We supply floor-care appliances to a large household-goods maker, which sells them under its own badge and reopens our price every year. It wants a robot that vacuums and mops, finds its way by laser scanner, and returns to a docking station that charges it and empties its dust.

1. Volume: 100,000 sets a year. Works cost: no more than 110 euros a set, tooling apart.
2. Robot body, bristles apart: at most 370 mm across and 105 mm high.
3. Station with its lid shut: at most 270 mm wide, 380 mm high and 200 mm deep over the cord grip, with nothing left lying on the floor in front of it.
4. Robot and station together: at most 6 kg.
5. The robot holds at least 300 ml of dust and 220 ml of water, and carries 0.3 kg of both.
6. Suction of at least 5,500 Pa at the robot's fan. 2.5 hours on a charge at the lowest suction.
7. Travel at 0.25 m/s or more, over square edges of 8 mm and bevelled thresholds of 15 mm.
8. It senses a touch on its nose and on either front flank.
9. Our navigation software parks the robot within 4 mm of the station's centre line. Charging and emptying must work there.
10. Station: 230 V, 950 W, CEE 7/17 plug, to IEC 60335-1 and 60335-2-2.
11. It takes our stock 3.0 l dust bag, whose stiff collar is 44 mm wide, 52 mm high and 2 mm thick, and won't empty without it.
12. The owner removes dust bin, filter, main brush, mop and bag without tools.
13. Indoor use, an hour a day for three years, with hair and wet floors.

The maker has moulding, pressing and assembly halls, a toolroom, and regular suppliers of castings, machined and sheet-metal parts, extrusions, springs, rubber, foam, textiles, electronics, motors and fasteners.

The designer's answer:

**What a home floor asks**

1. **Load cases.** I allow 2.8 kg for the robot and 0.3 kg of payload: 3.1 kg, or 30 N.
   - Square edge: a 68 mm wheel meets 8 mm at a lever of √(34² − 26²) = 21.9 mm. With half the weight on it, it needs 15.2 N × 21.9 mm = 0.33 N m.
   - Collision at 0.3 m/s: ½ × 3.1 × 0.3² = 0.14 J.
   - Station lid: the blower can pull 20 kPa on about 25,000 mm², or 500 N.

**Turning among chair legs, and backing up to a shallow station**

2. **Round body, 330 mm across.** A square-fronted body reaches corners better. At the 370 mm limit, though, its corners stand √(185² + 185²) = 262 mm from the centre and sweep furniture as it turns. The round one turns within its own outline, and one side brush, reaching 218 mm from the centre, serves the corners. A second brush would add a motor and a gearbox to the price.

3. **Emptying through the tail.** A port underneath would need a ramp in front of the station, which need 3 forbids, and the water tank lies there. The robot therefore backs against an upright tower 167 mm deep, with the bag above and the blower below.

4. **Bin over tank.** One drawer, 128 by 129 mm, holds about 345 ml of dust above 260 ml of water. It lies behind the axle and slides out of the tail.

**Driving, sweeping and pressing the mop down**

5. **Wheels.** A gearless hub motor would have to make 0.33 N m itself and needs a brushless driver. A brushed 370 motor with three moulded spur stages is the cheaper way: 48/12 × 52/14 × 49/14 = 52. The gearcase is also the 60 mm swing arm, and the same gearcase serves both sides.

6. **What each drive needs and gives**

| Axis | Needs | Gives, rated / stall |
|---|---|---|
| Wheel | 0.33 N m for a moment at an edge | 0.24 / 1.0 N m, 83 rpm |
| Roller, 6.9 to 1 | carpet drag, to be measured | 0.058 / 0.32 N m, 1,300 rpm; 2.9 N at the tips |
| Side brush, 32 to 1 | bristle drag, to be measured | 0.045 / 0.27 N m, 175 rpm; 0.5 N at the tips |

   At wheel stall the last mesh carries 1.0 N m / 19.6 mm = 51 N. Over 5 mm of face at module 0.8 that bends the 14-tooth pinion with about 39 MPa (form factor 0.33), which the nylon may bear only briefly: the controller has to cut a stall short, and how soon is still to be worked out. The wheel overhangs its 688 ball bearing by 8.4 mm, so 15 N on the tyre puts about 25 N on the bearing.

7. **Suspension.** A tension spring of 0.8 mm wire pulls each arm down with about 12 N at a 37 mm lever: 7.4 N at the tyre. The arms drop 25 mm, and rise only 1 mm before their stops. Stiffer springs would lift the weight off the mop; I estimate that these leave it 3 to 6 N.

8. **Floating roller deck.** A fixed roller would dig into carpet or miss hard floor. This deck pivots at the mouth of its duct and follows the floor nearly 5 mm up and 1.4 mm down. It is glass-filled nylon, since it carries motor, gearbox and trunnions. A sealed bearing carries the output gear and keeps hair and dust out of the grease.

9. **Edges and thresholds.** The strip under the bumper slopes at 24 degrees, the roller guard at 34 and the mop's front at 39. The caster fork has a cone, and the side brush's hub is a skirt of 34 degrees round its screw. Each turns a blow into a lift. When the robot crosses an edge aslant, the side brush arrives before the caster: a flat hub, 4 mm up, could catch there, and so could stiff arms, 0.8 mm over the floor. The arms are therefore of soft rubber, which bends out of the way.

**Air, energy and touch**

10. **Fan and battery.** A bought 42 W brushless fan gives 6,500 Pa. Four cells store 14.4 V × 2.6 Ah = 37 Wh, so 2.5 hours leaves 15 W for everything at the lowest suction.

11. **Bumper.** It gives 4 mm straight back and turns 1.4 degrees, on four pegs. Two steel leaves return it, and flags on its front lugs cut two light barriers after 1.8 mm. A flank blow swings the bumper about the far front peg, which moves the near lug only 132 × sin 1.4° = 3.2 mm; a lever microswitch at the late end of its tolerance needs 3.9 and would miss it. At 4 mm the front lugs land on ribs of the chassis, so no blow passes through a barrier.

**Meeting the tower without wheel guides**

12. **Contacts and seal.** The robot's contacts are 20 mm wide and the plungers' flat tips 4 mm, which allows 8 mm of side error. The foam collar has a 5.5 mm land, which still surrounds the port at 5 mm. Both exceed the 4 mm parking error. But the tail is round, and the collar reaches 49.5 mm to one side: 4 mm aside takes √(165² − 49.5²) − √(165² − 53.5²) = 1.3 mm off the collar's 1 mm of squeeze at one end, so the seal opens there.

13. **Tower structure.** Thin walls keep the mass down, so flutes and ribs stiffen the bag chamber against the 20 kPa, and thirteen ribs the lid. Their stress and bowing still have to be worked out. Shells, base, chamber, lid, blower capsule, dock head, bag holder and filter cage are flame-retardant grades. An isolated 24 V supply feeds the plungers, which are live only under a robot. A switch worked by the bag's collar enables the blower.

**Bought parts and leads**

- Bought: motors, lidar, fan, blower, pump, battery, speaker, sensors, bearings, pins, screws, filter, bag, bristles and hoses.
- One main board lies across the robot's front, with sockets round its edge. Leads run along the inner sides of the wheel housings to fan, pump and tail. Two-core plugs differ, so none fits another's socket.
- The wheel leads end beside the arm's pivot, where they move least. Leads to the top shell have 80 mm of slack.
- Two silicone hoses, 3 mm in bore, join tank, pump and the four mop outlets.

**Making 100,000 sets**

- Covers, frames, ducts and housings: injection moulded, mostly ABS. PC-ABS for bumper and deck panels, PC for windows and keys.
- Gears: moulded acetal and nylon; the intermediate ones run on steel pins. One motor pinion serves three gearboxes.
- Roller core: sawn from an extruded ABS profile with four T-slots for blades and bristles.
- Tyres and side brush arms: TPE moulded over their hubs, the arms also over the roots of the tufts. Flaps, plug, guard lip and blower mounts: pressed silicone or EPDM.
- Flat gaskets and mop cloth: die cut. The curved docking collar: foamed in a mould.
- Leaves, contacts, keepers and turret disc: stamped. Caster stem and plungers: cold headed, with the stem's clip groove cut afterwards.

**Assembly and service**

1. Build the gearboxes aside, greased, and fit the wheel arms, housings and springs to the chassis.
2. Add caster, sensors, light barriers, side drive, pump, roller deck, fan and duct.
3. Screw down the main board; fit the bumper and its strip; slide in the bin.
4. Close with the top shell, which carries lidar, receivers and contacts; add keys and panels.
5. From below: battery, roller, guard, side brush, mop.
6. Build the tower upward from its base. Hold the upper half 100 mm over the lower one, plug in its one lead, and lower it. Add bag and lid.

The guard and mop unclip, the bin has a thumb latch, the filter pulls from the bin's lid and the bag lifts out. The side brush needs a screwdriver.

**Check against the brief**

1. Cost: not costed; a priced parts list has to be held against the 110 euros before release. Brushed motors, moulded gears, a single side brush and shared gearcases, pinions and panes serve it. The light barriers, the side brush's second moulding step and the flame-retardant grades add to it.
2. Robot size: met, 332 mm over the bumper's bead against 370, and 95 mm high against 105.
3. Station size: met, 241 wide against 270, 338 high against 380 and 177 mm deep over the cord grip against 200, with no ramp.
4. Mass: 5.4 kg estimated, to be weighed.
5. Capacity: met, about 345 ml against 300 and 260 against 220. Carrying 0.3 kg is in the wheel loads.
6. Suction: met by the fan's rating, 6,500 Pa against 5,500. Run time: not shown. At rated torque the roller motor alone takes 10/55 × 4 A × 14.4 V = 10 W of the 15 W, and the lidar 2 W. A power budget with measured drags must show whether the roller has to run slower or the battery grow.
7. Speed: met, 83 rpm × π × 68 mm = 0.30 m/s against 0.25. Edges and thresholds: to be tested, also aslant, with the side brush ahead of the caster. The square edge asks the tyres for a grip of 21.9 / 26 = 0.84; if they slip, they need a deeper tread. The side brush's soft arms may cost some sweeping force, which is to be tested too.
8. Touch: to be tested, also with dust in the light barriers. On a flank the near lug moves 3.2 mm and the barrier trips at 1.8, which leaves 1.4 mm for tolerances.
9. Parking: met for charging, to 8 mm. Emptying at 4 mm aside: missed, since the collar loses its squeeze at one end. To keep 0.6 mm there it needs 1.9 mm of squeeze, which in the present gap is 41% of a 4.6 mm collar and too much for the foam. A thicker collar needs a dock head that is set further back, and that shortens the plungers' guides. Collar, head and guides have to be worked out together; the model doesn't have this yet, and it can't be released without it. The seal, and the harder push that it asks of the robot, are then to be tested.
10. Supply: met, 230 V, 950 W, CEE 7/17. Safety standards: to be tested. Dock head, bag holder and filter cage are flame-retardant too, since plain ABS and PP could feed a fire there.
11. Bag: its collar fits, with 44.2 by 2.1 mm between the rails for 44 by 2. Interlock: drawn, but not shown for every switch. The collar holds the lever 5.1 mm from the switch's holes, and the latest switch changes over at 5.3; the tolerances have to be added up against that 0.2 mm.
12. Removal without tools: met for all five.
13. Three years, about 1,100 hours: to be tested with hair and on wet floors, brushed motors first.

One more point stays open. With the mop off, the body settles on the arms' stops and tail skids, and the tail hangs lower. Bevels on tail and tower sill must then lift it into line. Whether the wheels can push it up there has to be worked out and tried; if not, the sill needs a flatter ramp.

design.py (build123d, millimetres) builds the pieces and their assembly, and ends with product, the parts list, where each made piece names the folder of its shop programs. Its other words: bodies: what moves as one, the first standing still; joins: how the copies of a body hold; joints: a tree, each at 0 in the pose drawn; stops: copies that meet at the end of a range; couples: gears, screws, belts and cables; followers: pushed along until they touch; rolls: how it runs on the floor; springs: their two ends; cables: drawn only; order: each copy with the way it comes from, and how far; show: about six seconds of the product at work; along: threaded on before the wire is fixed; bends: pressed aside as the other moves; limbs: a latch, tab or flap that bends as part of its piece; yearly: how many are made in a year; spec: the ratings, loads, sizes and flows of such a product; drives: what moves each axis; tools: tool points with their payload. Part 1 of 5:

FILE: design.py
"""Lidar robot vacuum and mop with its self-emptying tower. The robot's nose points to -y, its left side to +x."""
import math
from functools import cache

from build123d import *


DRAFT = 0.6  # degrees, on moulded walls
SLOPE = math.tan(math.radians(DRAFT))
SHUT_OFF = 3.5  # degrees, on edges along which cavity and core shut on each other
SHUT_SLOPE = math.tan(math.radians(SHUT_OFF))
WALL = 2
COVE = 0.9  # in the inside corners between walls: half their thickness
GATE_ROOM = 0.7  # more room where a gate's scar faces another piece
CUT = Mode.SUBTRACT
SMALL, LARGE = 2.2, 2.9  # thread-forming screws
PIN_SEAT, PIN_EYE = 1.98, 2.05  # a 2 mm pin is pressed into the one and slips into the other
SWITCH_PEG, SWITCH_HINGE, SWITCH_SWING = 1.95, (-5.4, -3.8), 17.5  # Omron D2F: its lever's hinge, and degrees of travel


# ---------------------------------------------------------------- sketches and features that the pieces share
def polar(r, degrees, centre=(0, 0)):
    return (centre[0] + r * math.cos(math.radians(degrees)), centre[1] + r * math.sin(math.radians(degrees)))


def bearing_of(a, b):
    return math.degrees(math.atan2(b[1] - a[1], b[0] - a[0]))


def paired(*points):
    """The points and their mirror images across the centre line."""
    return [(side * x, y) for x, y in points for side in (1, -1)]


def disc(d, *centres):
    with BuildSketch() as sketch:
        with Locations(*(centres or [(0, 0)])):
            Circle(d / 2)
    return sketch.sketch


def rect(x0, x1, y0, y1, r=0):
    with BuildSketch() as sketch:
        with Locations(((x0 + x1) / 2, (y0 + y1) / 2)):
            RectangleRounded(abs(x1 - x0), abs(y1 - y0), r) if r else Rectangle(abs(x1 - x0), abs(y1 - y0))
    return sketch.sketch


def rects(x0, x1, y0, y1, r=0):
    """A rectangle and its mirror image."""
    return [rect(x0, x1, y0, y1, r), rect(-x1, -x0, y0, y1, r)]


def poly(*points, r=0):
    with BuildSketch() as sketch:
        with BuildLine():
            Polyline(*points, close=True)
        make_face()
        if r:
            fillet(sketch.vertices(), r)
    return sketch.sketch


def bar(a, b, width):
    """A strip from a to b."""
    across = bearing_of(a, b) + 90
    return poly(*(polar(side * width / 2, across, p) for side, p in ((1, a), (1, b), (-1, b), (-1, a))))


def hull(*circles):
    """The outline of a belt round circles (centre, radius), given anticlockwise."""
    following = circles[1:] + circles[:1]
    normals = [bearing_of(a, b) - math.degrees(math.acos((ra - rb) / math.dist(a, b))) for (a, ra), (b, rb) in zip(circles, following)]
    with BuildSketch() as sketch:
        with BuildLine():
            for k, ((a, ra), (b, rb)) in enumerate(zip(circles, following)):
                CenterArc(a, ra, normals[k - 1], (normals[k] - normals[k - 1]) % 360)
                Line(polar(ra, normals[k], a), polar(rb, normals[k], b))
        make_face()
    return sketch.sketch


def oval(a, b, width):
    return hull((a, width / 2), (b, width / 2))


def sector(r0, r1, a0, a1):
    with BuildSketch() as sketch:
        with BuildLine():
            CenterArc((0, 0), r0, a0, a1 - a0)
            CenterArc((0, 0), r1, a0, a1 - a0)
            Line(polar(r0, a0), polar(r1, a0))
            Line(polar(r0, a1), polar(r1, a1))
        make_face()
    return sketch.sketch


FRONT = Plane.XZ  # sketch in x and z; its height runs toward -y
SIDE = Plane.YZ  # sketch in y and z; its height runs toward +x


def drafted(outlines, start, end, draft=DRAFT, on=Plane.XY):
    """The outlines, extruded from one height to another and narrowing on the way."""
    solids = []
    for outline in outlines if isinstance(outlines, list) else [outlines]:
        for face in outline.faces():
            with BuildPart() as prism:
                extrude(face if face.normal_at().Z > 0 else -face, abs(end - start), taper=draft)
            solid = prism.solid()
            solids.append(on.offset(start).location * (solid if solid.center().Z * (end - start) > 0 else solid.mirror(Plane.XY)))
    return solids


def rise(outlines, start, end, draft=DRAFT, on=Plane.XY):
    add(drafted(outlines, start, end, draft, on))


def sink(outlines, start, end, draft=DRAFT, on=Plane.XY):
    add(drafted(outlines, start, end, draft, on), mode=CUT)


def edges_on(shape, height, on=Plane.XY):
    """The shape's edges that lie at that height."""
    return ShapeList(edge for edge in shape.edges() if all(abs((edge @ t - on.origin).dot(on.z_dir) - height) < 0.001 for t in (0, 0.3, 1)))


def dished(outline, start, end, r=COVE, on=Plane.XY):
    """A drafted body whose end has rounded edges."""
    with BuildPart() as body:
        rise(outline, start, end, on=on)
        fillet(edges_on(body.part, end, on), r)
    return body.part


def footed(outline, start, end, r=COVE, on=Plane.XY):
    """A drafted body with a fillet round its foot."""
    with BuildPart() as body:
        rise(outline, start, end, on=on)
        foot = edges_on(body.part, start, on)
        plate(disc(500), start, start - math.copysign(1, end - start), on)
        fillet([edge for edge in edges_on(body.part, start, on) if any((edge @ 0.5 - other @ 0.5).length < 0.01 for other in foot)], r)
        pierce(disc(600), start, start - math.copysign(2, end - start), on)
    return body.part


def plate(outlines, start, end, on=Plane.XY):
    """Without draft: thin edges, and bought parts."""
    rise(outlines, start, end, 0, on)


def pierce(outlines, start, end, on=Plane.XY):
    sink(outlines, start, end, 0, on)


def lathe(*profile, at=(0, 0), mode=Mode.ADD):
    """Revolves (radius, height) points about an upright axis."""
    revolve((Pos(*at) * Plane.XZ.location * poly(*profile)).faces(), Axis((*at, 0), (0, 0, 1)), mode=mode)


def keep(outline, start, end, on=Plane.XY):
    """Keeps what lies within the outline."""
    add(drafted(outline, start, end, 0, on), mode=Mode.INTERSECT)


def profile(outline, x0, x1, mode=Mode.ADD):
    """An outline in y and z, run along x."""
    add(drafted(outline, x0, x1, 0, SIDE), mode=mode)


def saddle(centre, d, mouth, slope=0.02):
    """A round-ended notch, with draft, open toward the height of its mouth."""
    return hull((centre, d / 2), ((centre[0], mouth), d / 2 + slope * abs(mouth - centre[1])))


def pilot_holes(places, mouth, floor, screw=LARGE, on=Plane.XY):
    return drafted(disc(0.8 * screw + 0.1, *places), mouth, floor, DRAFT, on)


def pilots(places, mouth, floor, screw=LARGE, on=Plane.XY):
    """Cored holes for thread-forming screws, each with a lead-in."""
    add(pilot_holes(places, mouth, floor, screw, on), mode=CUT)
    sink(disc(screw + 0.2, *places), mouth, mouth + math.copysign(0.5, floor - mouth), 45, on)


def pillars(d, places, start, end, cove):
    """Round and drafted, each with a fillet at its root."""
    pillar = footed(disc(d), start, end, cove) if cove else drafted(disc(d), start, end)[0]
    add([Pos(*place) * pillar for place in places])


def bosses(places, start, end, screw=LARGE, floor=None, cove=0):
    pillars(2.1 * screw + 2 * SLOPE * abs(end - start), places, start, end, cove)
    pilots(places, end, start if floor is None else floor, screw)


BARB, BARB_INSET = 0.6, 0.8  # the barb is narrower than its arm, so that the steel under it can taper


def barb(x, y, width, root, catch, way, arm=1.5):
    """A snap hook that stands on z = root and catches at z = catch, on a 45 degree ramp that a pull overcomes; x, y is the middle of its face, way the angle that it faces."""
    with BuildPart() as hook:
        rise(rect(-arm, 0, -width / 2, width / 2), root, catch + 2.4)
        plate(poly((-0.5, catch), (0, catch), (BARB, catch + BARB), (BARB, catch + 0.8), (-0.5, catch + 2.4)), BARB_INSET - width / 2, width / 2 - BARB_INSET, FRONT)
    add(Pos(x, y) * Rot(0, 0, way) * hook.part)
    pierce(Pos(x, y) * Rot(0, 0, way) * rect(0, 1.8, -width / 2 - 0.3, width / 2 + 0.3), root + 1, root - 3)


def stud(place, root=0):
    """A rubber stud that is pulled through a 2.5 mm hole in a 2 mm wall."""
    lathe(*((r, root + z) for r, z in ((0, 0), (1.25, 0), (1.25, 2.1), (1.6, 2.1), (1, 3), (0, 3))), at=place)


def meshed(phase, teeth, mating_teeth, toward=0):
    """The angle at which a gear that lies toward that bearing falls into the teeth of one at that phase."""
    return toward + 180 + (180 - (phase - toward) * teeth) / mating_teeth


def gear_outline(module, teeth, shift=0.0, backlash=0.12):
    """Involute teeth of 20 degrees, the first on +x."""
    pitch, pressure = module * teeth / 2, math.radians(20)
    base, tip, root = pitch * math.cos(pressure), pitch + module * (1 + shift), pitch - module * (1.25 - shift)
    involute = lambda r: math.sqrt(max(r / base, 1) ** 2 - 1) - math.acos(min(base / r, 1))
    half = lambda r: math.degrees((module * (math.pi / 2 + 2 * shift * math.tan(pressure)) - backlash / 2) / (2 * pitch) + involute(pitch) - involute(r))
    foot = max(base, root)
    foot = root if foot - root < 0.25 * module else foot
    radii, edges = (foot, (foot + tip) / 2, tip), []
    for k in range(teeth):
        centre, after = 360 * k / teeth, 360 * (k + 1) / teeth
        up, down = ([polar(r, centre + side * half(r)) for r in radii] for side in (-1, 1))
        gap = [polar(root, centre + half(foot)), polar(root, after - half(foot))]
        edges += [Edge.make_three_point_arc(*up), Edge.make_line(up[-1], down[-1]), Edge.make_three_point_arc(*down[::-1]), Edge.make_line(*gap)]
        if foot > root:
            edges += [Edge.make_line(down[0], gap[0]), Edge.make_line(gap[1], polar(foot, after - half(foot)))]
    return Face(Wire(edges))


# ---------------------------------------------------------------- robot: skin
BODY_R = 165
UNDER = 10
PAN = UNDER + WALL
DECK = 75
SHELL_TOP = DECK - WALL
CEILING = SHELL_TOP - WALL
PANEL_R = 155
PAN_R = 158.5  # the chassis' front edge, inside the bumper's travel
SKIRT_Y = 25  # where the rear wall begins
BUMPER_Y, BUMPER_TRAVEL, BUMPER_YAW, BUMPER_FOOT, LIP_R, BEAD_Z = 17, 4, 1.4, PAN + 0.2, 159.3, 16
RIB_LEAN = 3  # degrees: the ribs under the bumper's lip deepen downward
CHIN_R, CHIN_LOW, CHIN_ANGLE = 158, 8, 24  # the strip under the bumper is a ramp
CHIN_EDGE = CHIN_LOW + (BODY_R - 0.6 - CHIN_R) * math.tan(math.radians(CHIN_ANGLE))
WINDOW_W, WINDOW_H, WINDOW_Z = 60, 22, 46.5
SEAM_STEP, SEAM_INNER, SEAM_OUTER, SEAM_GAP = -12, 90, 110, 0.5
KEY_Y, KEY_D, ISLAND_W, ISLAND_H = -91, 11, 50, 22
KEYS = paired((12.5, KEY_Y))
TURRET_R, TURRET_TOP, SCAN_LOW, SCAN_HIGH, DISH_R, DISC_D = 35, 95, 78, 89.5, 45, 66
VENT_FROM, VENT_TO, VENT_PITCH, VENT_LOW, VENT_HIGH, VENT_W, VENT_SLOTS = 15, 42, 3, 34, 54, 3.5, 11  # degrees behind the axle line, and heights
PANEL_PEGS = {"front": paired((60, -30), (40, -125), (115, -85)), "rear": paired((70, 20), (50, 120), (125, 65))}
PANEL_PEG, PEG_SLOT, PEG_FLOAT = 3, 3.2, 0.8  # each peg floats in a slot that points to its panel's middle, so the panel stays centred however it shrinks

POSTS, POST_TOP = paired((52, -136), (147.5, -10), (76, 32), (80, 126)), 61
LUGS, PEG_D = paired((66, -135.5), (149, 7)), 7  # the bumper's guides: the front two run in slots, the rear two float in windows
STRIP_HOLE, STRIP_SINK = 3.1, 5.1  # the strip's screws have room for its shrinkage against the bumper's
LUG_BACK, LEAF_Z, LEAF_H, LEAF_T, LEAF_R = -130, 24, 8, 0.4, 1.6
LUG_HEEL, STOP_W, STOP_LENGTH, SLOT_SPARE = LUG_BACK + 0.1, 3, 15, 0.6  # the front lugs land on ribs of the battery well before their pegs or flags bottom
SWITCH_SEAT, SWITCH_BEHIND, FLAG = PAN + 3, 9.9, 2  # a light barrier's height, its place from the lug, and the length of the lug's flag
LEAF_ROOT, LEAF_Y, LEAF_LENGTH, LEAF_FOOT, LEAF_HOLES = 22.5, LUG_BACK - 1.1, 45.5, (13, 11), ((3.5, 7), (9.5, 7))
CLIFFS = [((side * x, y), side * turn) for x, y, turn in ((32, -147, 12), (122, -91, 53)) for side in (1, -1)]
SENSOR_SIZE, WALL_SENSOR = (16, 8, 11), (-147, -27, 27)
CELL_Y, CELL_SIZE, WELL_TOP = -90, (135, 38, 20), 34.3
CELL_SCREWS, CELL_PLUG = paired((42, -115.5), (74.5, -78)), (16, -86)
CELL_SOCKET, CELL_SOCKET_Z, CELL_BLADES = (17, 7, 8), WELL_TOP - WALL, [(4 * k, 0) for k in (-1, 0, 1)]
BOARD_Z, BOARD_T, BOARD_X, BOARD_Y, BOARD_CORNER = 48, 1.6, 76, (-128, -73), 12
BOARD_SCREWS = paired((66, -78), (24, -106))
SOCKETS = {"fan": (55, -78), "roller": (43, -78), "battery": (16, -78), "lidar": (0, -78), "rear eye": (-16, -78), "contacts": (-29, -78), "speaker": (-38, -78), "pump": (-47, -78),
           "side brush": (-56, -78), "front eye": (0, -113), "left wheel": (71, -91), "right wheel": (-71, -91), "left rim": (71, -108), "right rim": (-71, -108)}
CASTER, CASTER_ROOF, CASTER_TOP, CASTER_TRAIL, CASTER_WHEEL_R, CASTER_WHEEL_W = (0, -135), 32, 41, 5, 9, 13.4
CASTER_FLOAT = 0.5  # beside the roller, on each side: room for its gate's scar
STEM_LOW, SPEAKER = 21.5, (-128, 60)
SKIDS, SKID_R, SKID_Z = paired(polar(156, 52)), 5.5, 2.5  # behind the mop, and clear of the tower: with the mop off, the robot rocks back by half a degree
TAIL_R, PAN_BEVEL = BODY_R - 0.7, 3.4  # with the mop off, a bevel under the tail rides up the tower's sill and lifts contacts and port into line
PAN_GATE_X = -161  # a flat under the right wall takes the chassis' gate
EYE_SIZE, EYE_T, EYE_HOLES, EYE_SOCKET = (46, 14), 1.2, paired((15, 0)), (0, 3)  # the infrared receiver boards
RECEIVER_X, EMITTER_X, SEPTUM = 4.4, 20.3, 1.2  # a septum gives each receiver its own side, and a second one shades both from the emitter
FRONT_EYE, REAR_EYE = (-135.5, 56), (144, 66.8)  # y, and the height of their bosses' ends
PORTHOLE, BEAM_Z = (24, 6), 65.3  # panes of black PC that passes infrared
CONTACT_X, CONTACT_Y, CONTACT_Z, CONTACT_W, CONTACT_T, CONTACT_R, CONTACT_FOOT, CONTACT_RISE, CONTACT_HOLE = 41, 156, 63, 20, 0.4, 0.8, 12, 7.3, 8.3

# ---------------------------------------------------------------- drive wheels: 52 to 1 in three stages
WHEEL_R, WHEEL_W, RIM_R, TREAD_BLOCKS = 34, 18, 29.5, 24
WHEEL_STAGES = ((0.5, 12, 48), (0.6, 14, 52), (0.8, 14, 49))  # module, pinion, wheel
SHIFT = 0.3  # the pinions' profile shift; the wheels give it back
STEPS = [module * (pinion + wheel) / 2 for module, pinion, wheel in WHEEL_STAGES]
FIRST_U, SECOND_U, ARM = STEPS[0], STEPS[0] + STEPS[1], sum(STEPS)
PIVOT_Z, WHEEL_DROP, WHEEL_RISE = 27, 24, 1  # degrees: 25 mm down, and 1 mm up, so that the springs leave 3 to 6 N to the mop
ARM_ANGLE = math.degrees(math.asin((WHEEL_R - PIVOT_Z) / ARM))
PIVOT_Y = -polar(ARM, ARM_ANGLE)[0]
CASE_X, CASE_WALL, CASE_RIM, CASE_R, AXLE_R = 121.3, 1.6, 11.9, 15, 23
CASE_SCREWS = [(u, side * v) for u, v in ((21, 15), (42, 17.8)) for side in (1, -1)]
PIN_FLOAT, GATE_GROOVE = 0.15, (3.6, 7.4, 0.4)  # the groove: inside, outside, depth
WHEEL_MID, BEARING_W, HUB_WEB = -10.3, -4.4, -13  # along the axle, from the gearcase's inner face
BARREL_D, BARREL_LENGTH, TRUNNION_D = 28.6, 25, 8
HOOK, HOOK_D, LEVER_R = (-2, 37.7), 3.6, 3.2
HOUSING_X, HOUSING_Y, HOUSING_WALL, HOUSING_EAR = (98.3, 139.3), (-77.5, 38.5), 1.8, 21
HOUSING_ROOF = polar(ARM, ARM_ANGLE + WHEEL_RISE, (0, PIVOT_Z))[1] + AXLE_R + 0.05
HOUSING_SCREWS = [(94, 10), (143.5, -50), (143.5, 25)]
SPRING_X, SPRING_PEG, SPRING_D, SPRING_WIRE = 129.3, 14, 7, 0.8
LEVER_X = CASE_X + CASE_RIM + CASE_WALL / 2
LEVER_STOP, DROP_SWITCH = PIVOT_Y + 12.2, (112.5, -43.8)  # the switch trips at 19 to 23 degrees of drop
MOTOR_D, MOTOR_LENGTH, MOTOR_HOLES = 24.4, 30.8, [(0, 8.5), (0, -8.5)]  # a 370 can

# ---------------------------------------------------------------- roller and its floating deck: 6.9 to 1
ROLLER_Y, ROLLER_Z, CORE_R, CORE_HALF, BORE_D, VEE, BLADE_T = -28, 19.5, 12.5, 63, 12, 3, 1.5
BLADE_TIP = ROLLER_Z + 0.8  # the floor bends the blades and bristles by 0.8 to 1.1
SLOT_FLOOR, SLOT_H, SLOT_W, SLOT_NECK = 7.6, 1.7, 11, 8  # the core's four T-slots
ROLLER_STAGES = ((0.6, 12, 54), (0.8, 19, 29))
MID_U = ROLLER_STAGES[1][0] * sum(ROLLER_STAGES[1][1:]) / 2
DRIVE_U = MID_U + ROLLER_STAGES[0][0] * sum(ROLLER_STAGES[0][1:]) / 2
DRIVE_ANGLE, DRIVE_X, DRIVE_RIM, DRIVE_WALL = 136, 69.5, 12.4, 1.8
STEP_GEAR_W, THRUST_PAD = 9.8, 0.4  # a pad on the lid keeps the step gear's face, and the gate's scar on it, 0.6 clear
DRIVE_BORE, DRIVE_OD, DRIVE_WIDTH, DRIVE_FLANGE = 12, 18, 4, (19.5, 0.8)  # a sealed F6701 bearing carries the output gear, and keeps grease in and dust out
DRIVE_SPIGOT, FLANGE_SEAT = 21.5, DRIVE_WALL - DRIVE_FLANGE[1]
DRIVE_SCREWS = [(MID_U, 21.4), (MID_U, -21.4)]
BRUSH_MOTOR_HOLES = [(0, 8), (0, -8)]  # a 385 can
HOOD_R, HOOD_X, HOOD_LOW, LEDGE_Z, POCKET_X, IDLE_CAP = 21, -71.5, 6, 15, -84, (-77, -66)
DECK_PIVOT, DECK_LIFT, DECK_SINK, MOUTH_W, MOUTH_H, MOUTH_Y = (5, 42), 8, 2.45, 50, 16, 15  # it rides on the floor, and can follow it 4.7 up and 1.4 down
DECK_OPENING, DECK_TAB, MOUTH_PAD = -62.6, -65.3, 1.1  # the pad under the mouth stands this far behind the hood
KEEPER_SCREWS, KEEPER_Z = [(37, DECK_PIVOT[0]), (46, DECK_PIVOT[0])], DECK_PIVOT[1] + 2.65
GUARD_HOOKS, GUARD_RAMP, GUARD_SKIDS = (-48, 48), (-61, 34), (-15, 15)  # the ramp: its front edge, and degrees

# ---------------------------------------------------------------- side brush: 32 to 1
BRUSH, BRUSH_R, BRUSH_ARMS = (-95, -95), 84, (40, 160, 280)
SIDE_MODULE, SIDE_PINION, SIDE_WHEEL = 0.5, 12, 38
SIDE_STEP = SIDE_MODULE * (SIDE_PINION + SIDE_WHEEL) / 2
SIDE_FIRST, SIDE_SECOND = -105, -45  # bearings of the two gear pins
SIDE_PINS = [polar(SIDE_STEP, SIDE_FIRST), polar(SIDE_STEP, SIDE_SECOND)]
SIDE_SCREWS = [polar(17.5, 150), polar(17.5, 45), (12, -25)]
SIDE_FLOOR, SIDE_LOW, SIDE_PIN_Z, SIDE_PIN = 15, 16.8, (15.4, 13.9), 20
OUTPUT_FACE, STEP_FACE, SIDE_GAP = 6, 3, 0.8  # wheels that overlap without meshing lie this gap apart, or more
HUB_SEAT, HUB_TOP, GATE_POST = 5.6, 9.3, (8, 0)  # the post carries the hub's gate, off the thrust face and 0.7 under the chassis
STEP_PINION = OUTPUT_FACE + SIDE_GAP + 0.2
SIDE_HIGH = SIDE_LOW + OUTPUT_FACE + SIDE_GAP
SIDE_RIM = SIDE_HIGH + STEP_PINION + STEP_FACE + 1

# ---------------------------------------------------------------- lidar, fan and water
LIDAR_NOSE, LIDAR_MOTOR, LIDAR_Z, BELT_Z, HEAD_PULLEY, MOTOR_PULLEY = 202, 45, 66.5, 68.6, 28, 4
LIDAR_SCREWS = [polar(40, LIDAR_NOSE + 45 + 90 * k) for k in range(4)]
TURRET_SCREWS, TURRET_FOOT = [polar(41.5, LIDAR_NOSE + 90 * k) for k in (1, 2, 3)], 68
FAN, FAN_R, FAN_TOP, DUCT_LOW, DUCT_TOP = (102, 76), 34, 45, 47, 63
FAN_EARS = [polar(39, angle) for angle in (120, 240, 350)]
PUMP, PUMP_SCREWS, PUMP_PORT, HOSE_X, HOSE_BEND = (-90, 50, 29), [(15, 28), (-15, 28)], 5, -86, 15
VALVE, SPIGOT_Y, ELBOW, FEED, FEED_Z = (-56, 20), 16.25, 5, (-44, 12.7), 38
OUTLETS, RAIL_REACH = paired((13, FEED[1]), (39, FEED[1])), 3.2 - FEED[0]
MOP_R, MOP_T, MOP_FRONT, MOP_HOOKS = 150, 3, 9, paired((88, 20), (98, 103))

# ---------------------------------------------------------------- bin and tank: 345 ml of dust over 260 ml of water
BIN_X, BIN_Y, BIN_LOW, TANK_LOW, BIN_FLOOR, BIN_LID_Z, BIN_TOP = 64, (19, 148), PAN + 0.05, PAN + 1.7, 32, 58.6, 60.3
BAY_X, BAY_TOP, TANK_BEVEL = 66.3, 60.8, 0.5  # the bevel under the tank clears the bay's fillets
HINGE, HINGE_X, BIN_MAGNET = (15.5, 57.6), 50, (6, 152.4)
BIN_LEDGE = HINGE[1]  # the lid's gasket lies on it
PORT_X, PORT_Z, PORT_W, PORT_H, THROAT_W, THROAT_H = -24, 42, 35, 18, 40, 26
THROAT_Z, INLET_Y, PORT_Y = PORT_Z + 1.7, BIN_Y[0] + 2.05, BIN_Y[1] - 0.1
INLET_STUDS, PORT_STUDS = paired((15, 13.1)), paired((10, 13.3))  # from the middle of their windows
FILTER_X, FILTER_Y, FILTER_Z = (-6, 60), (54, 98), (42.5, 50.5)
FILLER = (51, 135)
LATCH_X, LATCH_W, LATCH_Z, LATCH_TRAVEL, LATCH_SEAT, LATCH_SPRING_Y = 24, 16, (42, 57), 3, 33, 153.7
GRIP_X, GRIP_Z = (8, 46), (16, 28.5)  # two fingers hook in here while the thumb presses the latch down

# ---------------------------------------------------------------- tower, about its own centre
TOWER_Y, TOWER_W, TOWER_D, TOWER_R, TOWER_H = 237, 241, 167, 77, 338
TOWER_WALL, FOOT_H, BASE_TOP, SEAM_Z, RIM_Z, LOWER_DRAFT = 2.4, 2, 4.4, 156, 332.4, 1
RECESS = ((-88, 96, 8, 145, 29), (-49, 89, 9.5, 104, 17), (-45, 86, 11, 98, 14))  # y, half width, bottom, top, corner radius
BACK_Y, PANEL_SEAT = RECESS[-1][0], 1.9
SILL_EDGE, SILL_RAMP = 7.45, 24  # the recess' floor begins at this height, with a lead-in of so many degrees for the robot's tail
HEAD_W, HEAD_Z, HEAD_R = 100, (14, 80), BODY_R + 2.5
LAMP_Z, LAMP_W, LAMP_H = 167, 3.4, 11
GRILLE_W, GRILLE_Z, GRILLE_PITCH, GRILLE_D = 50, (15, 147), 4.6, 2.3

# ---------------------------------------------------------------- tower: its inside, hinge, feet and cord
HEAD_SCREWS, PANEL_SCREWS, PANEL_TAB, PANEL_REACH, DOCK_SPRUE = paired((41, 22), (22, 72)), paired((70, -37)), 13, 12.5, (6, 60)
PLUNGER_Z, PLUNGER_OUT, PLUNGER_IN, WIRE_Z = 65.7, 2.5, 1.5, 73.5  # the contacts take the robot 8 mm off centre, and the collar surrounds the port to 5
BLOWER, CAPSULE_R, CAPSULE_Z, CHAMBER_Z = (52, 13), 54, 22, 150
CAPSULE_FEET, CAPSULE_EARS = [polar(40, 60 + 120 * k) for k in range(3)], [polar(59.5, angle) for angle in (135, 220, 310)]
CHAMBER_W, CHAMBER_D, CHAMBER_R, CHAMBER_WALL, CHAMBER_COVE, FLANGE_Z = 224, 140, 64, 2.8, 1.4, 330
FLUTE_R, FLUTE_PITCH, FLOOR_RIB, CAGE_H = 7, 30, 12, 17  # against the blower's 20 kPa; they also keep the bag off the walls, the floor and the filter
FLUTES = [(FLUTE_PITCH * k, way * (CHAMBER_D / 2 - (abs(k) == 2))) for k in range(-2, 3) for way in (1, -1)]
RISER_X, RISER_Y, RISER_W, RISER_D, BAG_Z = -77, -28, 30, 26, 285
HOLDER_SCREWS, HOLDER_FOOT, HOLDER_TOP, BAG_SWITCH, BAG_LEAD = [(0, 19.5), (-13, 19.5), (0, -19.5)], 3, 306, (10.2, 9.2, 316.5), (-100, -14)
LID_AXIS, LID_HINGE, BRACKET_T, HEEL, MAGNETS = (80, 332.5), (18, 42), 3.2, (86, 325.2, 328.75), paired((25, -76.7))  # the heel: y, underside, top
POWER_BOARD, POWER_SIZE, POWER_Z, POWER_HOLES = (-49, 23), (88, 66), 12, paired((40, 29), (40, -29))
POWER_SOCKETS = {"mains": (18, 26), "blower": (36, 8.1), "contacts": (2, -28), "beacon": (15, -28), "lamp": (28, -28)}
BEACON, BEACON_SIZE, BEACON_HOLES, BEACON_SOCKET, BEACON_LEAD = (-50, 68), (36, 16), paired((14, 4)), (10.5, -4.4), 49  # y of its face and z; upright in the docking head
BEAM_X = 1.6  # the two emitters stand either side of a septum: their beams share only 3 degrees either side of the centre line
LAMP_BOARD, LAMP_SIZE, LAMP_BOARD_Z, LAMP_HOLES, LAMP_SOCKETS = (12, -64), (42, 22), 143, paired((17, 7)), {"lamp": (-6, 6), "bag": (6, 6)}
TOWER_FEET, CORD_NECK = paired((70, 50), (70, -50)), 7.9
CORD = (-30, BASE_TOP + 0.1 + CORD_NECK / 2)


# ================================================================ chassis and skin
def at(origin, points):
    return [(origin[0] + x, origin[1] + y) for x, y in points]


def centred(width, height, centre=(0, 0), r=0):
    return rect(centre[0] - width / 2, centre[0] + width / 2, centre[1] - height / 2, centre[1] + height / 2, r)


def slot(width, height, centre=(0, 0)):
    return oval((centre[0] - (width - height) / 2, centre[1]), (centre[0] + (width - height) / 2, centre[1]), height)


def cell_cover_outline(more=0):
    return [centred(CELL_SIZE[0] + 8 + 2 * more, CELL_SIZE[1] + 5 + 2 * more, (0, CELL_Y), 3 + more),
            *(oval((x, y), (x, CELL_Y) if abs(x) < CELL_SIZE[0] / 2 else (0, y), 7 + 2 * more) for x, y in CELL_SCREWS)]


def leaf_seat(side):
    """The peg and the screw of a bumper leaf, and the height of their boss; the right leaf lies upside down."""
    places = [(side * (LEAF_ROOT + x), LEAF_Y + y) for x, y in LEAF_HOLES]
    return places, LEAF_Z if side > 0 else LEAF_Z + LEAF_H - LEAF_T


def bumper_switch_at(side):
    """A light barrier, whose beam the lug's flag cuts after 1.8 mm."""
    return (side * LUGS[0][0], LUG_BACK + SWITCH_BEHIND)


def lug_window(x, y):
    """The room that a rear peg sweeps as the bumper gives way, straight back or skewed by a blow on one side."""
    aside, along = (math.sin(math.radians(BUMPER_YAW)) * arm for arm in (y - LUGS[0][1] + BUMPER_TRAVEL / 2, abs(x)))
    return centred(PEG_D + 2 * aside + 0.1, PEG_D + 2 * along + 0.8, (x, y + BUMPER_TRAVEL / 2), 2)


def ball_end(r, low, high, at, mode=Mode.ADD):
    """A hemisphere on a drafted stem."""
    with BuildSketch(FRONT, mode=Mode.PRIVATE) as section:
        with BuildLine():
            RadiusArc((0, low), (r, low + r), -r)
            Polyline((r, low + r), (r + 0.02, high), (0, high), (0, low))
        make_face()
    revolve((Pos(*at) * section.sketch).faces(), Axis((*at, 0), (0, 0, 1)), mode=mode)


def switch_pegs(centre, start, seat):
    """A pad and two pegs for an Omron D2F microswitch or a light barrier."""
    if seat > start:
        rise(centred(12, 3, centre, 1), start, seat)
    rise(disc(SWITCH_PEG, *at(centre, paired((3.25, 0)))), seat, seat + 4.5)


def make_chassis():
    with BuildPart() as part:
        lathe((0, UNDER), (PAN_R - PAN_BEVEL, UNDER), (PAN_R, PAN - 0.5), (PAN_R, PAN), (0, PAN))  # the chin slides under this bevel
        plate(disc(2 * TAIL_R) & rect(PAN_GATE_X, 200, SKIRT_Y, 200), UNDER, PAN)
        profile(poly((TAIL_R - PAN_BEVEL, UNDER), (TAIL_R + PAN_BEVEL, UNDER), (TAIL_R + PAN_BEVEL, 2 * (PAN - 0.5) - UNDER)), -BIN_X, BIN_X, CUT)
        for skid in SKIDS:
            ball_end(SKID_R, SKID_Z, UNDER, skid)
            ball_end(SKID_R - WALL, SKID_Z + WALL, PAN, skid, CUT)
        # rims: the rear one locates the top shell
        add([footed(sector(160.3, 170, a, a + 53), PAN, 17) & drafted(disc(325), PAN, 18)[0] for a in (11.5, 115.5)])
        rise([sector(PAN_R - 2, PAN_R - 0.2, a, b) for a, b in ((184, 202), (214, 241), (248, 260), (280, 292), (299, 326), (338, 356))], PAN, 14.6)
        # bin bay
        add([*(footed(wall, PAN, 58, 0.7) for wall in rects(BIN_X + 0.2, BIN_X + 3, 16, 146)), footed(rect(-BIN_X - 1, BIN_X + 1, 16.2, BIN_Y[0] + 0.3), PAN, 28, 0.7)])
        sink(rect(BIN_X - 2, BIN_X + 6, FILTER_Y[0] - 3, FILTER_Y[1] + 3), 59, DUCT_LOW - 1.5)
        add(drafted(saddle(VALVE, 4.1, 32), -14, -21, 0, FRONT), mode=CUT)
        add([footed(rib, PAN, 14.8, 0.5) for rib in (*rects(BIN_X + 2, 120, 44, 45.6), *rects(BIN_X + 2, 107, 116, 117.6))])
        # battery well and caster well, open downward
        rise(cell_cover_outline(1.8), PAN, PAN + WALL)
        add([footed(centred(CELL_SIZE[0] + 5, CELL_SIZE[1] + 5, (0, CELL_Y), 3), PAN + WALL, WELL_TOP), footed(disc(43.6, CASTER), PAN, 20), dished(disc(43.6, CASTER), PAN, WELL_TOP, COVE + WALL)])
        rise(disc(10.6, *CELL_SCREWS), PAN, PAN + 2 * WALL)
        rise(disc(4.8, *CELL_SCREWS), PAN + 2 * WALL, 20)
        pierce([*cell_cover_outline(0.2), centred(10, CELL_SIZE[1] + 5.4, (0, CELL_Y + GATE_ROOM))], UNDER, PAN)  # the notch takes the cover's gate, and a fingernail
        pierce(disc(7.2, *CELL_SCREWS), PAN, PAN + WALL)
        pilots(CELL_SCREWS, PAN + WALL, 20, SMALL)
        add([dished(centred(CELL_SIZE[0] + 0.7, CELL_SIZE[1] + 0.7, (0, CELL_Y), 1), PAN, WELL_TOP - WALL, 0.6), dished(disc(39.6, CASTER), UNDER, CASTER_ROOF)], mode=CUT)
        add(footed(disc(9.4, CASTER), WELL_TOP, CASTER_TOP))
        sink(disc(5.35, CASTER), CASTER_ROOF, CASTER_TOP)
        plate(centred(CELL_SOCKET[0] + 7, CELL_SOCKET[1] + 7, CELL_PLUG, 2), WELL_TOP, WELL_TOP + 0.8)
        pierce(centred(CELL_SOCKET[0] + 3.3, CELL_SOCKET[1] + 3.3, CELL_PLUG, 0.5), CELL_SOCKET_Z, CELL_SOCKET_Z + 1)
        pierce(centred(CELL_SOCKET[0] + 0.2, CELL_SOCKET[1] + 0.2, CELL_PLUG), CELL_SOCKET_Z + 1, WELL_TOP + 0.8)
        bosses(BOARD_SCREWS, WELL_TOP, BOARD_Z, cove=0.5)
        # wheel wells, with the lower halves of the arms' pivots
        pierce([*rects(CASE_X + WHEEL_MID - 10.5, CASE_X, -38.5, 35, 2), *rects(CASE_X - 1, HOUSING_X[1] - 2.2, PIVOT_Y - 9, 26, 1)], UNDER, PAN)
        rise([*rects(HOUSING_X[1] - 2, HOUSING_X[1] + 0.6, PIVOT_Y - 3.9, PIVOT_Y + 3.9)], PAN, PIVOT_Z - 2.6)
        rise([*rects(HOUSING_X[0] - 1, HOUSING_X[0] + 2, PIVOT_Y - 11, PIVOT_Y + 11)], PAN, 16)
        for side in (1, -1):
            profile(disc(TRUNNION_D + 0.2, (PIVOT_Y, PIVOT_Z)), side * 136, side * 141, CUT)
            profile(disc(BARREL_D - 0.2, (PIVOT_Y, PIVOT_Z)), side * 96, side * 101, CUT)
        bosses(paired(*HOUSING_SCREWS), PAN, HOUSING_EAR, cove=0.6)
        # brush deck: opening and saddles
        pierce(rect(POCKET_X - 4.5, DRIVE_X + 17.5, DECK_OPENING, 0.3, 3), UNDER, PAN)
        rise([*rects(27.9, 30.6, DECK_PIVOT[0] - 4.4, DECK_PIVOT[0] + 4.4), *rects(29.5, 43, DECK_PIVOT[0] - 1, DECK_PIVOT[0] + 1)], PAN, KEEPER_Z)
        pillars(7.4, paired(*KEEPER_SCREWS), PAN, KEEPER_Z, 0.6)
        sink(disc(4.2, *paired(*KEEPER_SCREWS)), UNDER, KEEPER_Z - 10)
        pilots(paired(*KEEPER_SCREWS), KEEPER_Z, KEEPER_Z - 10)
        profile(saddle(DECK_PIVOT, 5.25, 50), -32, 32, CUT)
        # side brush
        pierce(disc(11.6, BRUSH), UNDER, PAN)
        bosses(at(BRUSH, SIDE_SCREWS), PAN, SIDE_RIM - WALL, cove=COVE)
        # bumper guides, stops, leaves and light barriers
        pierce([*(oval((x, y + 0.13), (x, y + BUMPER_TRAVEL + SLOT_SPARE - 0.13), PEG_D + 0.3) for x, y in LUGS[:2]), *(lug_window(*lug) for lug in LUGS[2:])], UNDER, PAN)
        rise([centred(STOP_W, STOP_LENGTH, (x, LUG_HEEL + BUMPER_TRAVEL + STOP_LENGTH / 2)) for x, _ in LUGS[:2]], PAN, SWITCH_SEAT)
        for side in (1, -1):
            (peg, screw), seat = leaf_seat(side)
            rise(bar(peg, screw, 2), PAN, seat)
            rise(disc(3.8, peg), PAN, seat)
            rise(disc(2.3, peg), seat, seat + 2)
            bosses([screw], PAN, seat, SMALL, floor=seat - 17 if side < 0 else PAN)
            switch_pegs(bumper_switch_at(side), PAN, SWITCH_SEAT)
        # sensor pockets
        long, wide, deep = SENSOR_SIZE
        on_rim = lambda outline: [Pos(*place) * Rot(0, 0, turn) * outline for place, turn in CLIFFS]
        rise(on_rim(centred(long + 3.2, wide + 3.2, r=1.5)), PAN, 19)
        sink(on_rim(centred(long + 0.1, wide + 0.1)), 19, PAN)
        pierce(on_rim(centred(long - 3, wide - 2.5, r=1)), UNDER, PAN)
        x, y, z = WALL_SENSOR
        rise(centred(deep + 3.4, long + 3.4, (x - 0.1, y), 2), PAN, z + wide / 2)
        sink(centred(deep + 0.1, long + 0.1, (x, y)), z + wide / 2, z - wide / 2)
        sink(centred(deep, long, (x, y), 1), UNDER, z - wide / 2 - WALL)
        sink([centred(6, long - 3, (x - deep / 2, y)), centred(6, 5, (x, y - long / 2))], z + wide / 2, z - 2.5)
        # fan, pump, speaker, water outlets and mop
        ears = at(FAN, FAN_EARS)
        pillars(8.2, ears, PAN, DUCT_LOW - 8, COVE)
        rise(disc(4.9, *ears), DUCT_LOW - 8, DUCT_LOW)
        sink(disc(4.8, *ears), UNDER, DUCT_LOW - 10)
        pilots(ears, DUCT_LOW, DUCT_LOW - 10, SMALL)
        bosses(at(PUMP, PUMP_SCREWS), PAN, PUMP[2] - 1, cove=COVE)
        add(footed(disc(31.6, SPEAKER), PAN, 17))
        sink(disc(28.3, SPEAKER), 17, PAN + 1)
        pierce(disc(25, SPEAKER), PAN, PAN + 1)
        rise(rects(RAIL_REACH + 0.1, RAIL_REACH + 1.4, FEED[1] - 2.5, FEED[1] + 2.5), PAN, PAN + 1.5)
        pierce([disc(2.4, SPEAKER, *(polar(7, 60 * k, SPEAKER) for k in range(6))), disc(1.6, *OUTLETS)], UNDER, PAN)
        pierce([centred(2.6, 8.8, (x - math.copysign(1.2, x), y)) for x, y in MOP_HOOKS], UNDER, PAN)
        # hollow posts for the top shell's screws
        pillars(10.4, POSTS, PAN, POST_TOP, COVE)
        sink(disc(7.2, *POSTS), UNDER, POST_TOP - WALL)
        pierce(disc(3.2, *POSTS), POST_TOP - WALL, POST_TOP)
    return part.part


def make_battery_cover():
    with BuildPart() as part:
        plate(cell_cover_outline(), UNDER, PAN)
        rise(disc(6.8, *CELL_SCREWS), PAN, PAN + WALL, 2)
        pierce(disc(4.6, *CELL_SCREWS), UNDER, PAN)
        pierce(disc(2.5, *CELL_SCREWS), PAN, PAN + WALL)
    return part.part


def vent_pins(side, width):
    """The exhaust slots slant at 45 degrees through a band of the rear wall."""
    per_degree, slots = BODY_R * math.pi / 180, []
    for k in range(VENT_SLOTS):
        foot = VENT_FROM + 0.6 + k * VENT_PITCH
        ends = (max(foot - (VENT_HIGH - VENT_LOW) / per_degree, VENT_FROM), min(foot, VENT_TO))
        slots.append(oval(*((polar(BODY_R, angle)[1], VENT_LOW + (foot - angle) * per_degree) for angle in ends), width))
    return drafted(slots, side * (BODY_R + 1), side * 116, on=SIDE)


def rear_porthole():
    return drafted(slot(*PORTHOLE, (0, BEAM_Z)), -BODY_R - 1, -BODY_R + 4, on=FRONT)


def rear_half():
    return drafted(rect(-200, 200, SKIRT_Y, 200), DECK + 1, PAN)


def bay_opening():
    return drafted(rect(-BAY_X - 0.5, BAY_X + 0.5, 140, 200), PAN, BAY_TOP)


def contact_openings():
    return drafted(rects(CONTACT_X - CONTACT_W / 2 - 0.5, CONTACT_X + CONTACT_W / 2 + 0.5, CONTACT_Y - 3, 200), BAY_TOP, CEILING - 0.3)


def peg_slots(pegs):
    middle = (0, sum(y for _, y in pegs) / len(pegs))
    return [oval(*(polar(way * PEG_FLOAT, bearing_of(middle, peg), peg) for way in (1, -1)), PEG_SLOT) for peg in pegs]


def make_top_shell(vent=VENT_W):
    inner = BODY_R - 2.2
    lean = SLOPE * (CEILING - PAN)
    with BuildPart() as part:
        lathe((inner, PAN), (BODY_R - 0.8, PAN), (BODY_R, PAN + 1.5), (BODY_R - lean, CEILING + 0.5), (BODY_R - 1.5, DECK - 1.2), (BODY_R - 3.4, DECK + 0.3), (PANEL_R + 1.2, DECK + 0.3),
              (PANEL_R + 0.4, DECK - 0.5), (PANEL_R + 0.35, SHELL_TOP), (PANEL_R - 2, SHELL_TOP), (PANEL_R - 2, CEILING), (PANEL_R + 2.2, CEILING), (PANEL_R + 2.4, SHELL_TOP), (inner - 2, SHELL_TOP), (inner - lean, CEILING))
        add(rear_half(), mode=Mode.INTERSECT)
        rise(rects(PANEL_R - 3, BODY_R - 4, SKIRT_Y - 0.4, SKIRT_Y + 2.2), SHELL_TOP, PAN)
        # deck plate, and the skirt behind the bumper's gap
        plate(disc(2 * PANEL_R - 0.8), CEILING, SHELL_TOP)
        add(footed(sector(PANEL_R - 2.3, BODY_R, 170, 370), CEILING, 62) & drafted(disc(2 * PANEL_R - 0.8), CEILING, 61)[0])
        add([*bay_opening(), *contact_openings(), *vent_pins(1, vent), *vent_pins(-1, vent), *rear_porthole()], mode=CUT)
        # ribs: the two deep ones guide the bin
        add([footed(rib, CEILING, BAY_TOP - 0.1, 0.5) for rib in rects(29, 30.4, 50, 128)])
        add([footed(rib, CEILING, CEILING - 3, 0.5) for rib in (*rects(30, 140, 41, 42.3), *rects(30, 92, 118, 119.3), rect(-70, 70, -121, -119.7), rect(-29.5, 29.5, 85, 86.3))])
        bosses(POSTS, CEILING, POST_TOP)
        bosses(LIDAR_SCREWS, CEILING, LIDAR_Z, SMALL, floor=CEILING + 1)
        bosses(at((0, FRONT_EYE[0]), EYE_HOLES), CEILING, FRONT_EYE[1], SMALL, floor=FRONT_EYE[1] + 12)
        bosses(at((0, REAR_EYE[0]), EYE_HOLES), CEILING, REAR_EYE[1], SMALL, floor=SHELL_TOP)
        bosses(paired((CONTACT_X, CONTACT_Y - CONTACT_HOLE)), CEILING, CONTACT_Z + CONTACT_T, SMALL)
        # septa between the receivers, and beside the front emitter
        ahead = EYE_SIZE[1] / 2 + 0.3
        rise([rect(x - SEPTUM / 2 - 0.2, x + SEPTUM / 2 + 0.2, -math.sqrt((PANEL_R - 0.8) ** 2 - x * x), FRONT_EYE[0] - ahead) for x in (0, 3.8 - EMITTER_X)], CEILING, FRONT_EYE[1] - 7)
        rise(rect(-SEPTUM / 2 - 0.1, SEPTUM / 2 + 0.1, REAR_EYE[0] + ahead, BODY_R - 4.3), SHELL_TOP, BAY_TOP + 0.5)
        # turret sockets and key guides
        rise(disc(8.6, *TURRET_SCREWS), CEILING, TURRET_FOOT - 1.8)
        sink(disc(5.2, *TURRET_SCREWS), SHELL_TOP, TURRET_FOOT)
        pierce(disc(2.5, *TURRET_SCREWS), TURRET_FOOT, TURRET_FOOT - 2)
        rise(disc(17, *KEYS), CEILING, 68)
        rise(disc(7, *KEYS), 68, 62)
        sink(disc(14, *KEYS), SHELL_TOP, 69.8)
        sink(disc(3.9, *KEYS), 69.8, 62)
        pierce([disc(2 * TURRET_R - 1), *peg_slots(PANEL_PEGS["front"]), *peg_slots(PANEL_PEGS["rear"])], CEILING, SHELL_TOP)
    return part.part


def gate_reliefs():
    """Under the panels' edges, for the gates of the turret cap and the key island."""
    return drafted([centred(2 * GATE_ROOM + 0.4, 7, (DISH_R, 0)), centred(6, 2 * GATE_ROOM + 0.4, (0, KEY_Y + ISLAND_H / 2))], SHELL_TOP, SHELL_TOP + 1.1)


def panel(which):
    way = 1 if which == "rear" else -1
    seam = [(x, y + way * SEAM_GAP / 2) for x, y in ((SEAM_INNER, 0), (SEAM_OUTER, SEAM_STEP), (200, SEAM_STEP))]
    with BuildPart() as part:
        lathe((DISH_R + 0.2, SHELL_TOP), (PANEL_R, SHELL_TOP), (PANEL_R, DECK - 0.8), (PANEL_R - 0.8, DECK), (DISH_R + 0.2, DECK))
        keep(poly(*seam, (200, way * 200), (-200, way * 200), *((-x, y) for x, y in seam[::-1]), r=8), 0, 100)
        rise(disc(PANEL_PEG, *PANEL_PEGS[which]), SHELL_TOP, CEILING)
        add(gate_reliefs(), mode=CUT)
        if which == "front":
            pierce(slot(ISLAND_W + 0.4, ISLAND_H + 0.4, (0, KEY_Y)), SHELL_TOP, DECK)
    return part.part


def make_front_panel():
    return panel("front")


def make_rear_panel():
    return panel("rear")


def make_key_island():
    with BuildPart() as part:
        rise(slot(ISLAND_W, ISLAND_H), 0, WALL, 3)
        pierce(disc(KEY_D + 0.4, *((x, 0) for x, _ in KEYS)), 0, WALL)
    return part.part


KEY_STEM, KEY_TRAVEL, KEY_LIFT = BOARD_Z + BOARD_T + 5, 0.25, 0.4  # the lift keeps the island from holding a switch pressed


def make_key():
    r, high = KEY_D / 2, SHELL_TOP - KEY_STEM
    with BuildPart() as part:
        lathe((0, 0), (1.5, 0), (1.8, high + 0.6), (r - 1.4, high + 0.6), (r - 1.3, high - 1.6), (r + 1, high - 1.6), (r + 1, high - KEY_LIFT), (r, high - KEY_LIFT), (r - 0.05, high + 1.9), (r - 0.4, high + 2.2), (0, high + 2.2))
    return part.part


def scan_slot():
    """The cone between the ring's bore and the roof's edge."""
    return drafted(disc(2 * TURRET_R + 1.6), SCAN_LOW - 1.2, SCAN_HIGH + 0.5, 3)[0]


def make_turret_cap():
    r = TURRET_R
    with BuildPart() as part:
        lathe((r + 0.9, SHELL_TOP), (DISH_R, SHELL_TOP), (DISH_R, DECK), (r + 2.6, DECK - 0.6), (r + 2.3, SCAN_LOW - 0.6), (r + 1.7, SCAN_LOW), (r + 0.82, SCAN_LOW))
        lathe((0, TURRET_TOP - 2.5), (r - 2.1, TURRET_TOP - 2.5), (r - 2, SCAN_HIGH), (r, SCAN_HIGH), (r - 0.1, TURRET_TOP - 1), (r - 1, TURRET_TOP), (DISC_D / 2 + 0.15, TURRET_TOP), (DISC_D / 2 + 0.1, TURRET_TOP - 0.5), (0, TURRET_TOP - 0.5))
        turns = [Rot(0, 0, 90 * k) for k in range(4)]
        add([post & scan_slot() for post in drafted([turn * rect(r - 1.9, r + 1, -1.6, 1.6) for turn in turns], SCAN_HIGH + 0.5, SCAN_LOW - 1)])
        add([post - scan_slot() for post in drafted([turn * rect(r - 1, r + 1.6, -1.8, 1.8) for turn in turns], SCAN_LOW - 1, SCAN_HIGH + 0.5, 1)])
        bosses(TURRET_SCREWS, SHELL_TOP, TURRET_FOOT, SMALL, floor=SHELL_TOP + 0.4)
    return part.part


def make_turret_disc():
    with BuildPart() as part:
        plate(disc(DISC_D), 0, 0.5)
    return part.part


def window_pin():
    return drafted(slot(WINDOW_W + 0.4, WINDOW_H + 0.4, (0, WINDOW_Z)), BODY_R + 2, BODY_R - 8, on=FRONT)


def side_porthole():
    return drafted(slot(*PORTHOLE, WALL_SENSOR[1:]), -BODY_R, -BODY_R + 8, on=SIDE)


@cache
def under_lip():
    """The room under the bumper's lip. Its outer face leans within the wall, from the outside at the bead to the inside at the lip."""
    with BuildPart() as room:
        lathe((LIP_R + 0.05 - SHELL_TOP * math.tan(math.radians(RIB_LEAN)), 0), (BODY_R - 1.1, 0), (BODY_R - 1.1, BUMPER_FOOT), (BODY_R - 0.15, BEAD_Z),
              (BODY_R - 2.5, SHELL_TOP), (LIP_R + 0.05, SHELL_TOP))
    return room.solid()

def make_bumper():
    inner, lean = BODY_R - 2, SLOPE * (CEILING - BEAD_Z)
    with BuildPart() as part:
        lathe((inner + 0.1, BUMPER_FOOT), (BODY_R - 0.4, BUMPER_FOOT), (BODY_R, BEAD_Z), (BODY_R - lean, CEILING + 0.5), (BODY_R - 1.3, DECK - 1.3), (BODY_R - 2.8, DECK - 0.2), (LIP_R + 0.5, DECK - 0.2), (LIP_R, DECK - 0.8),
              (LIP_R, SHELL_TOP - 0.2), (inner - 1.8, SHELL_TOP - 0.2), (inner - lean, CEILING))
        keep(rect(-200, 200, -200, BUMPER_Y), 0, 100)
        bead = poly((BODY_R - 1, BEAD_Z - 2.2), (BODY_R + 0.7, BEAD_Z - 1.7), (BODY_R + 1.26, BEAD_Z - 1), (BODY_R + 1.3, BEAD_Z), (BODY_R + 0.7, BEAD_Z + 1.2), (BODY_R - 1, BEAD_Z + 2.2))
        revolve((Rot(0, 0, 183) * FRONT.location * bead).faces(), Axis.Z, 174)
        # guide lugs on their webs, which run up the wall as ribs; the front two press the leaves
        (x, _), (reach, y) = LUGS[::2]
        webs = lambda half, r: (rects(x - half, x + half, -math.sqrt(r * r - x * x), LUG_HEEL), rects(reach, r, y - half, y + half))
        for web, high in zip(webs(1.1, LIP_R + 2), (LEAF_Z + LEAF_H + 1, 22)):
            add([solid - under_lip() for solid in drafted(web, BUMPER_FOOT, high)])
        # their flags cut the light barriers; the bevels put the leaves aside as the bumper is lowered or lifted
        low, end = SWITCH_SEAT + 0.4, LUG_HEEL + FLAG
        for side in (1, -1):
            profile(poly((LUG_HEEL - 1, low), (LUG_HEEL, low), (end, low + 1.8), (end, low + 5), (LUG_HEEL, low + 6.8), (LUG_HEEL - 1, low + 6.8)), side * (x - 0.8), side * (x + 0.8))
        add([solid & under_lip() for web in webs(1.6, BODY_R + 1) for solid in drafted(web, SHELL_TOP - 0.2, BUMPER_FOOT)])
        on_ribs = lambda point: point.Y < BUMPER_Y - 2 and inner - 1 < math.hypot(point.X, point.Y) < inner + 0.2
        fillet([edge for edge in part.edges() if edge.bounding_box().size.Z > 50 and on_ribs(edge.center())], 0.6)
        rise(disc(5.8, *LUGS), BUMPER_FOOT, 22)
        pilots(LUGS, BUMPER_FOOT, 20.5, SMALL)
        add([*window_pin(), *side_porthole()], mode=CUT)
    return part.part


def make_bumper_strip():
    """Keeps the bumper on the chassis. Its sloping chin lifts the nose over a sill, and its screws are sunk in the pegs."""
    outer, inner, top = BODY_R - 0.6, BODY_R - 2.3, UNDER - 0.1
    chin = poly((CHIN_R, CHIN_LOW), (outer, CHIN_EDGE), (outer, BUMPER_FOOT), (inner, BUMPER_FOOT), (inner, PAN - 0.6), (PAN_R + 0.8, top), (CHIN_R, top))
    with BuildPart() as part:
        revolve((Rot(0, 0, 175) * FRONT.location * chin).faces(), Axis.Z, 190)
        plate([oval((x, y), polar(CHIN_R, bearing_of((0, 0), (x, y))), PEG_D + 3) & disc(2 * CHIN_R + 0.6) for x, y in LUGS], CHIN_LOW, top)
        plate(disc(PEG_D, *LUGS), top, BUMPER_FOOT)
        pierce(disc(STRIP_SINK, *LUGS), CHIN_LOW, top)
        pierce(disc(STRIP_HOLE, *LUGS), top, BUMPER_FOOT)
    return part.part


def make_front_window():
    """Flush with the bumper, with a flange behind it."""
    radius = lambda z, less: BODY_R - less - SLOPE * (z - BEAD_Z)
    band = lambda near, far: [(radius(30, near), 30), (radius(30, far), 30), (radius(62, far), 62), (radius(62, near), 62)]
    with BuildPart() as flange:
        lathe(*band(2.05, 3.6))
        keep(slot(WINDOW_W + 4, WINDOW_H + 4, (0, WINDOW_Z)), 150, 170, FRONT)
    with BuildPart() as part:
        lathe(*band(0, 2.6))
        add(drafted(slot(WINDOW_W + 0.1, WINDOW_H + 0.1, (0, WINDOW_Z)), BODY_R - 8, BODY_R + 1, on=FRONT), mode=Mode.INTERSECT)
        add(flange.part)
    return part.part


def make_porthole():
    with BuildPart() as part:
        rise(slot(PORTHOLE[0] - 0.3, PORTHOLE[1] - 0.15), 0, 1.8)
    return part.part


def angle_section(thickness, radius, foot, height):
    """A strip bent up at right angles: the foot runs along +x, the outside of the corner is the origin."""
    outer = radius + thickness
    with BuildSketch() as sketch:
        with BuildLine():
            Polyline((outer, 0), (foot, 0), (foot, thickness), (outer, thickness))
            CenterArc((outer, outer), radius, 180, 90)
            Polyline((thickness, outer), (thickness, height), (0, height), (0, outer))
            CenterArc((outer, outer), outer, 180, 90)
        make_face()
    return sketch.sketch


def make_bumper_leaf():
    with BuildPart() as part:
        profile(angle_section(LEAF_T, LEAF_R, LEAF_FOOT[1], LEAF_H), 0, LEAF_FOOT[0])
        profile(rect(0, LEAF_T, LEAF_R + LEAF_T + 0.5, LEAF_H), LEAF_FOOT[0], LEAF_LENGTH)
        pierce(disc(2.5, *LEAF_HOLES), 0, LEAF_T)
    return part.part


def make_charging_contact():
    with BuildPart() as part:
        profile(angle_section(CONTACT_T, CONTACT_R, CONTACT_FOOT, CONTACT_RISE), -CONTACT_W / 2, CONTACT_W / 2)
        pierce(disc(2.5, (0, CONTACT_HOLE)), 0, CONTACT_T)
    return part.part


# ================================================================ drive wheels; the arm's pieces lie along +x from the pivot, +z outboard
def case_outline(less=0):
    return hull(((0, 0), CASE_R - less), ((ARM, 0), AXLE_R - less))


GEAR_PINS = [(FIRST_U, 0), (SECOND_U, 0)]


def make_gearcase():
    with BuildPart() as part:
        rise(case_outline(), CASE_RIM, 0)
        add(dished(case_outline(CASE_WALL), CASE_RIM, CASE_WALL, CASE_WALL / 2), mode=CUT)
        bosses(CASE_SCREWS, CASE_WALL, CASE_RIM, SMALL)
        # motor barrel, which is the arm's inner pivot
        add(footed(disc(BARREL_D), 0, -BARREL_LENGTH, 0.5))
        rise(rect(BARREL_D / 2 - 1, BARREL_D / 2 + 2.2, -1.2, 1.2), 0, HOUSING_X[0] + 2.05 - CASE_X)
        rise(disc(4.2, *GEAR_PINS), 0, -2.4)
        add(dished(disc(MOTOR_D + 0.75), -BARREL_LENGTH, 0, CASE_WALL / 2), mode=CUT)
        pierce([disc(6.6), disc(3.2, *MOTOR_HOLES)], 0, CASE_WALL)
        plate(disc(4.4, *GEAR_PINS), CASE_WALL, 1.85)
        pierce(disc(PIN_SEAT, *GEAR_PINS), -1, 2)
        # seat of the 688 bearing
        add(footed(disc(20, (ARM, 0)), 0, BEARING_W - 1.6, CASE_WALL / 2))
        sink(disc(16.06, (ARM, 0)), CASE_WALL, BEARING_W)
        pierce(disc(13.4, (ARM, 0)), BEARING_W, BEARING_W - 2)
    return part.part


@cache
def make_left_gear_lid():
    """Carries the outer trunnion, and the lever with its peg for the spring and the drop switch."""
    with BuildPart() as part:
        plate([case_outline(), hull(((0, 0), 9), (HOOK, LEVER_R))], 0, CASE_WALL)
        rise(disc(HOOK_D, HOOK), 0, -14)
        rise(disc(12), CASE_WALL, CASE_WALL + 2.1)
        rise(disc(TRUNNION_D), CASE_WALL + 2.1, CASE_WALL + 5)
        sink(disc(4.8), 0, CASE_WALL + 3.4)
        sink(disc(8.8), 0, CASE_WALL + 0.5)
        rise(disc(7.4, (ARM, 0)), 0, -3)
        sink(disc(4.3, (ARM, 0)), -3, CASE_WALL)
        # the first pin locates the lid, and the second only clocks it, in a slot; the first gear's gate scar runs in a groove
        plate([disc(GATE_GROOVE[1] + 2, GEAR_PINS[0]), disc(4.4, GEAR_PINS[1])], CASE_WALL, 2.4)
        pierce([disc(PIN_EYE, GEAR_PINS[0]), slot(PIN_EYE + 2 * PIN_FLOAT, PIN_EYE, GEAR_PINS[1])], 0, 1.2)
        pierce(disc(GATE_GROOVE[1], GEAR_PINS[0]) - disc(GATE_GROOVE[0], GEAR_PINS[0]), 0, GATE_GROOVE[2])
        pierce(disc(2.5, *CASE_SCREWS), 0, CASE_WALL)
    return part.part


def make_right_gear_lid():
    with BuildPart() as part:
        add(mirror(make_left_gear_lid(), Plane.XZ, mode=Mode.PRIVATE))
    return part.part
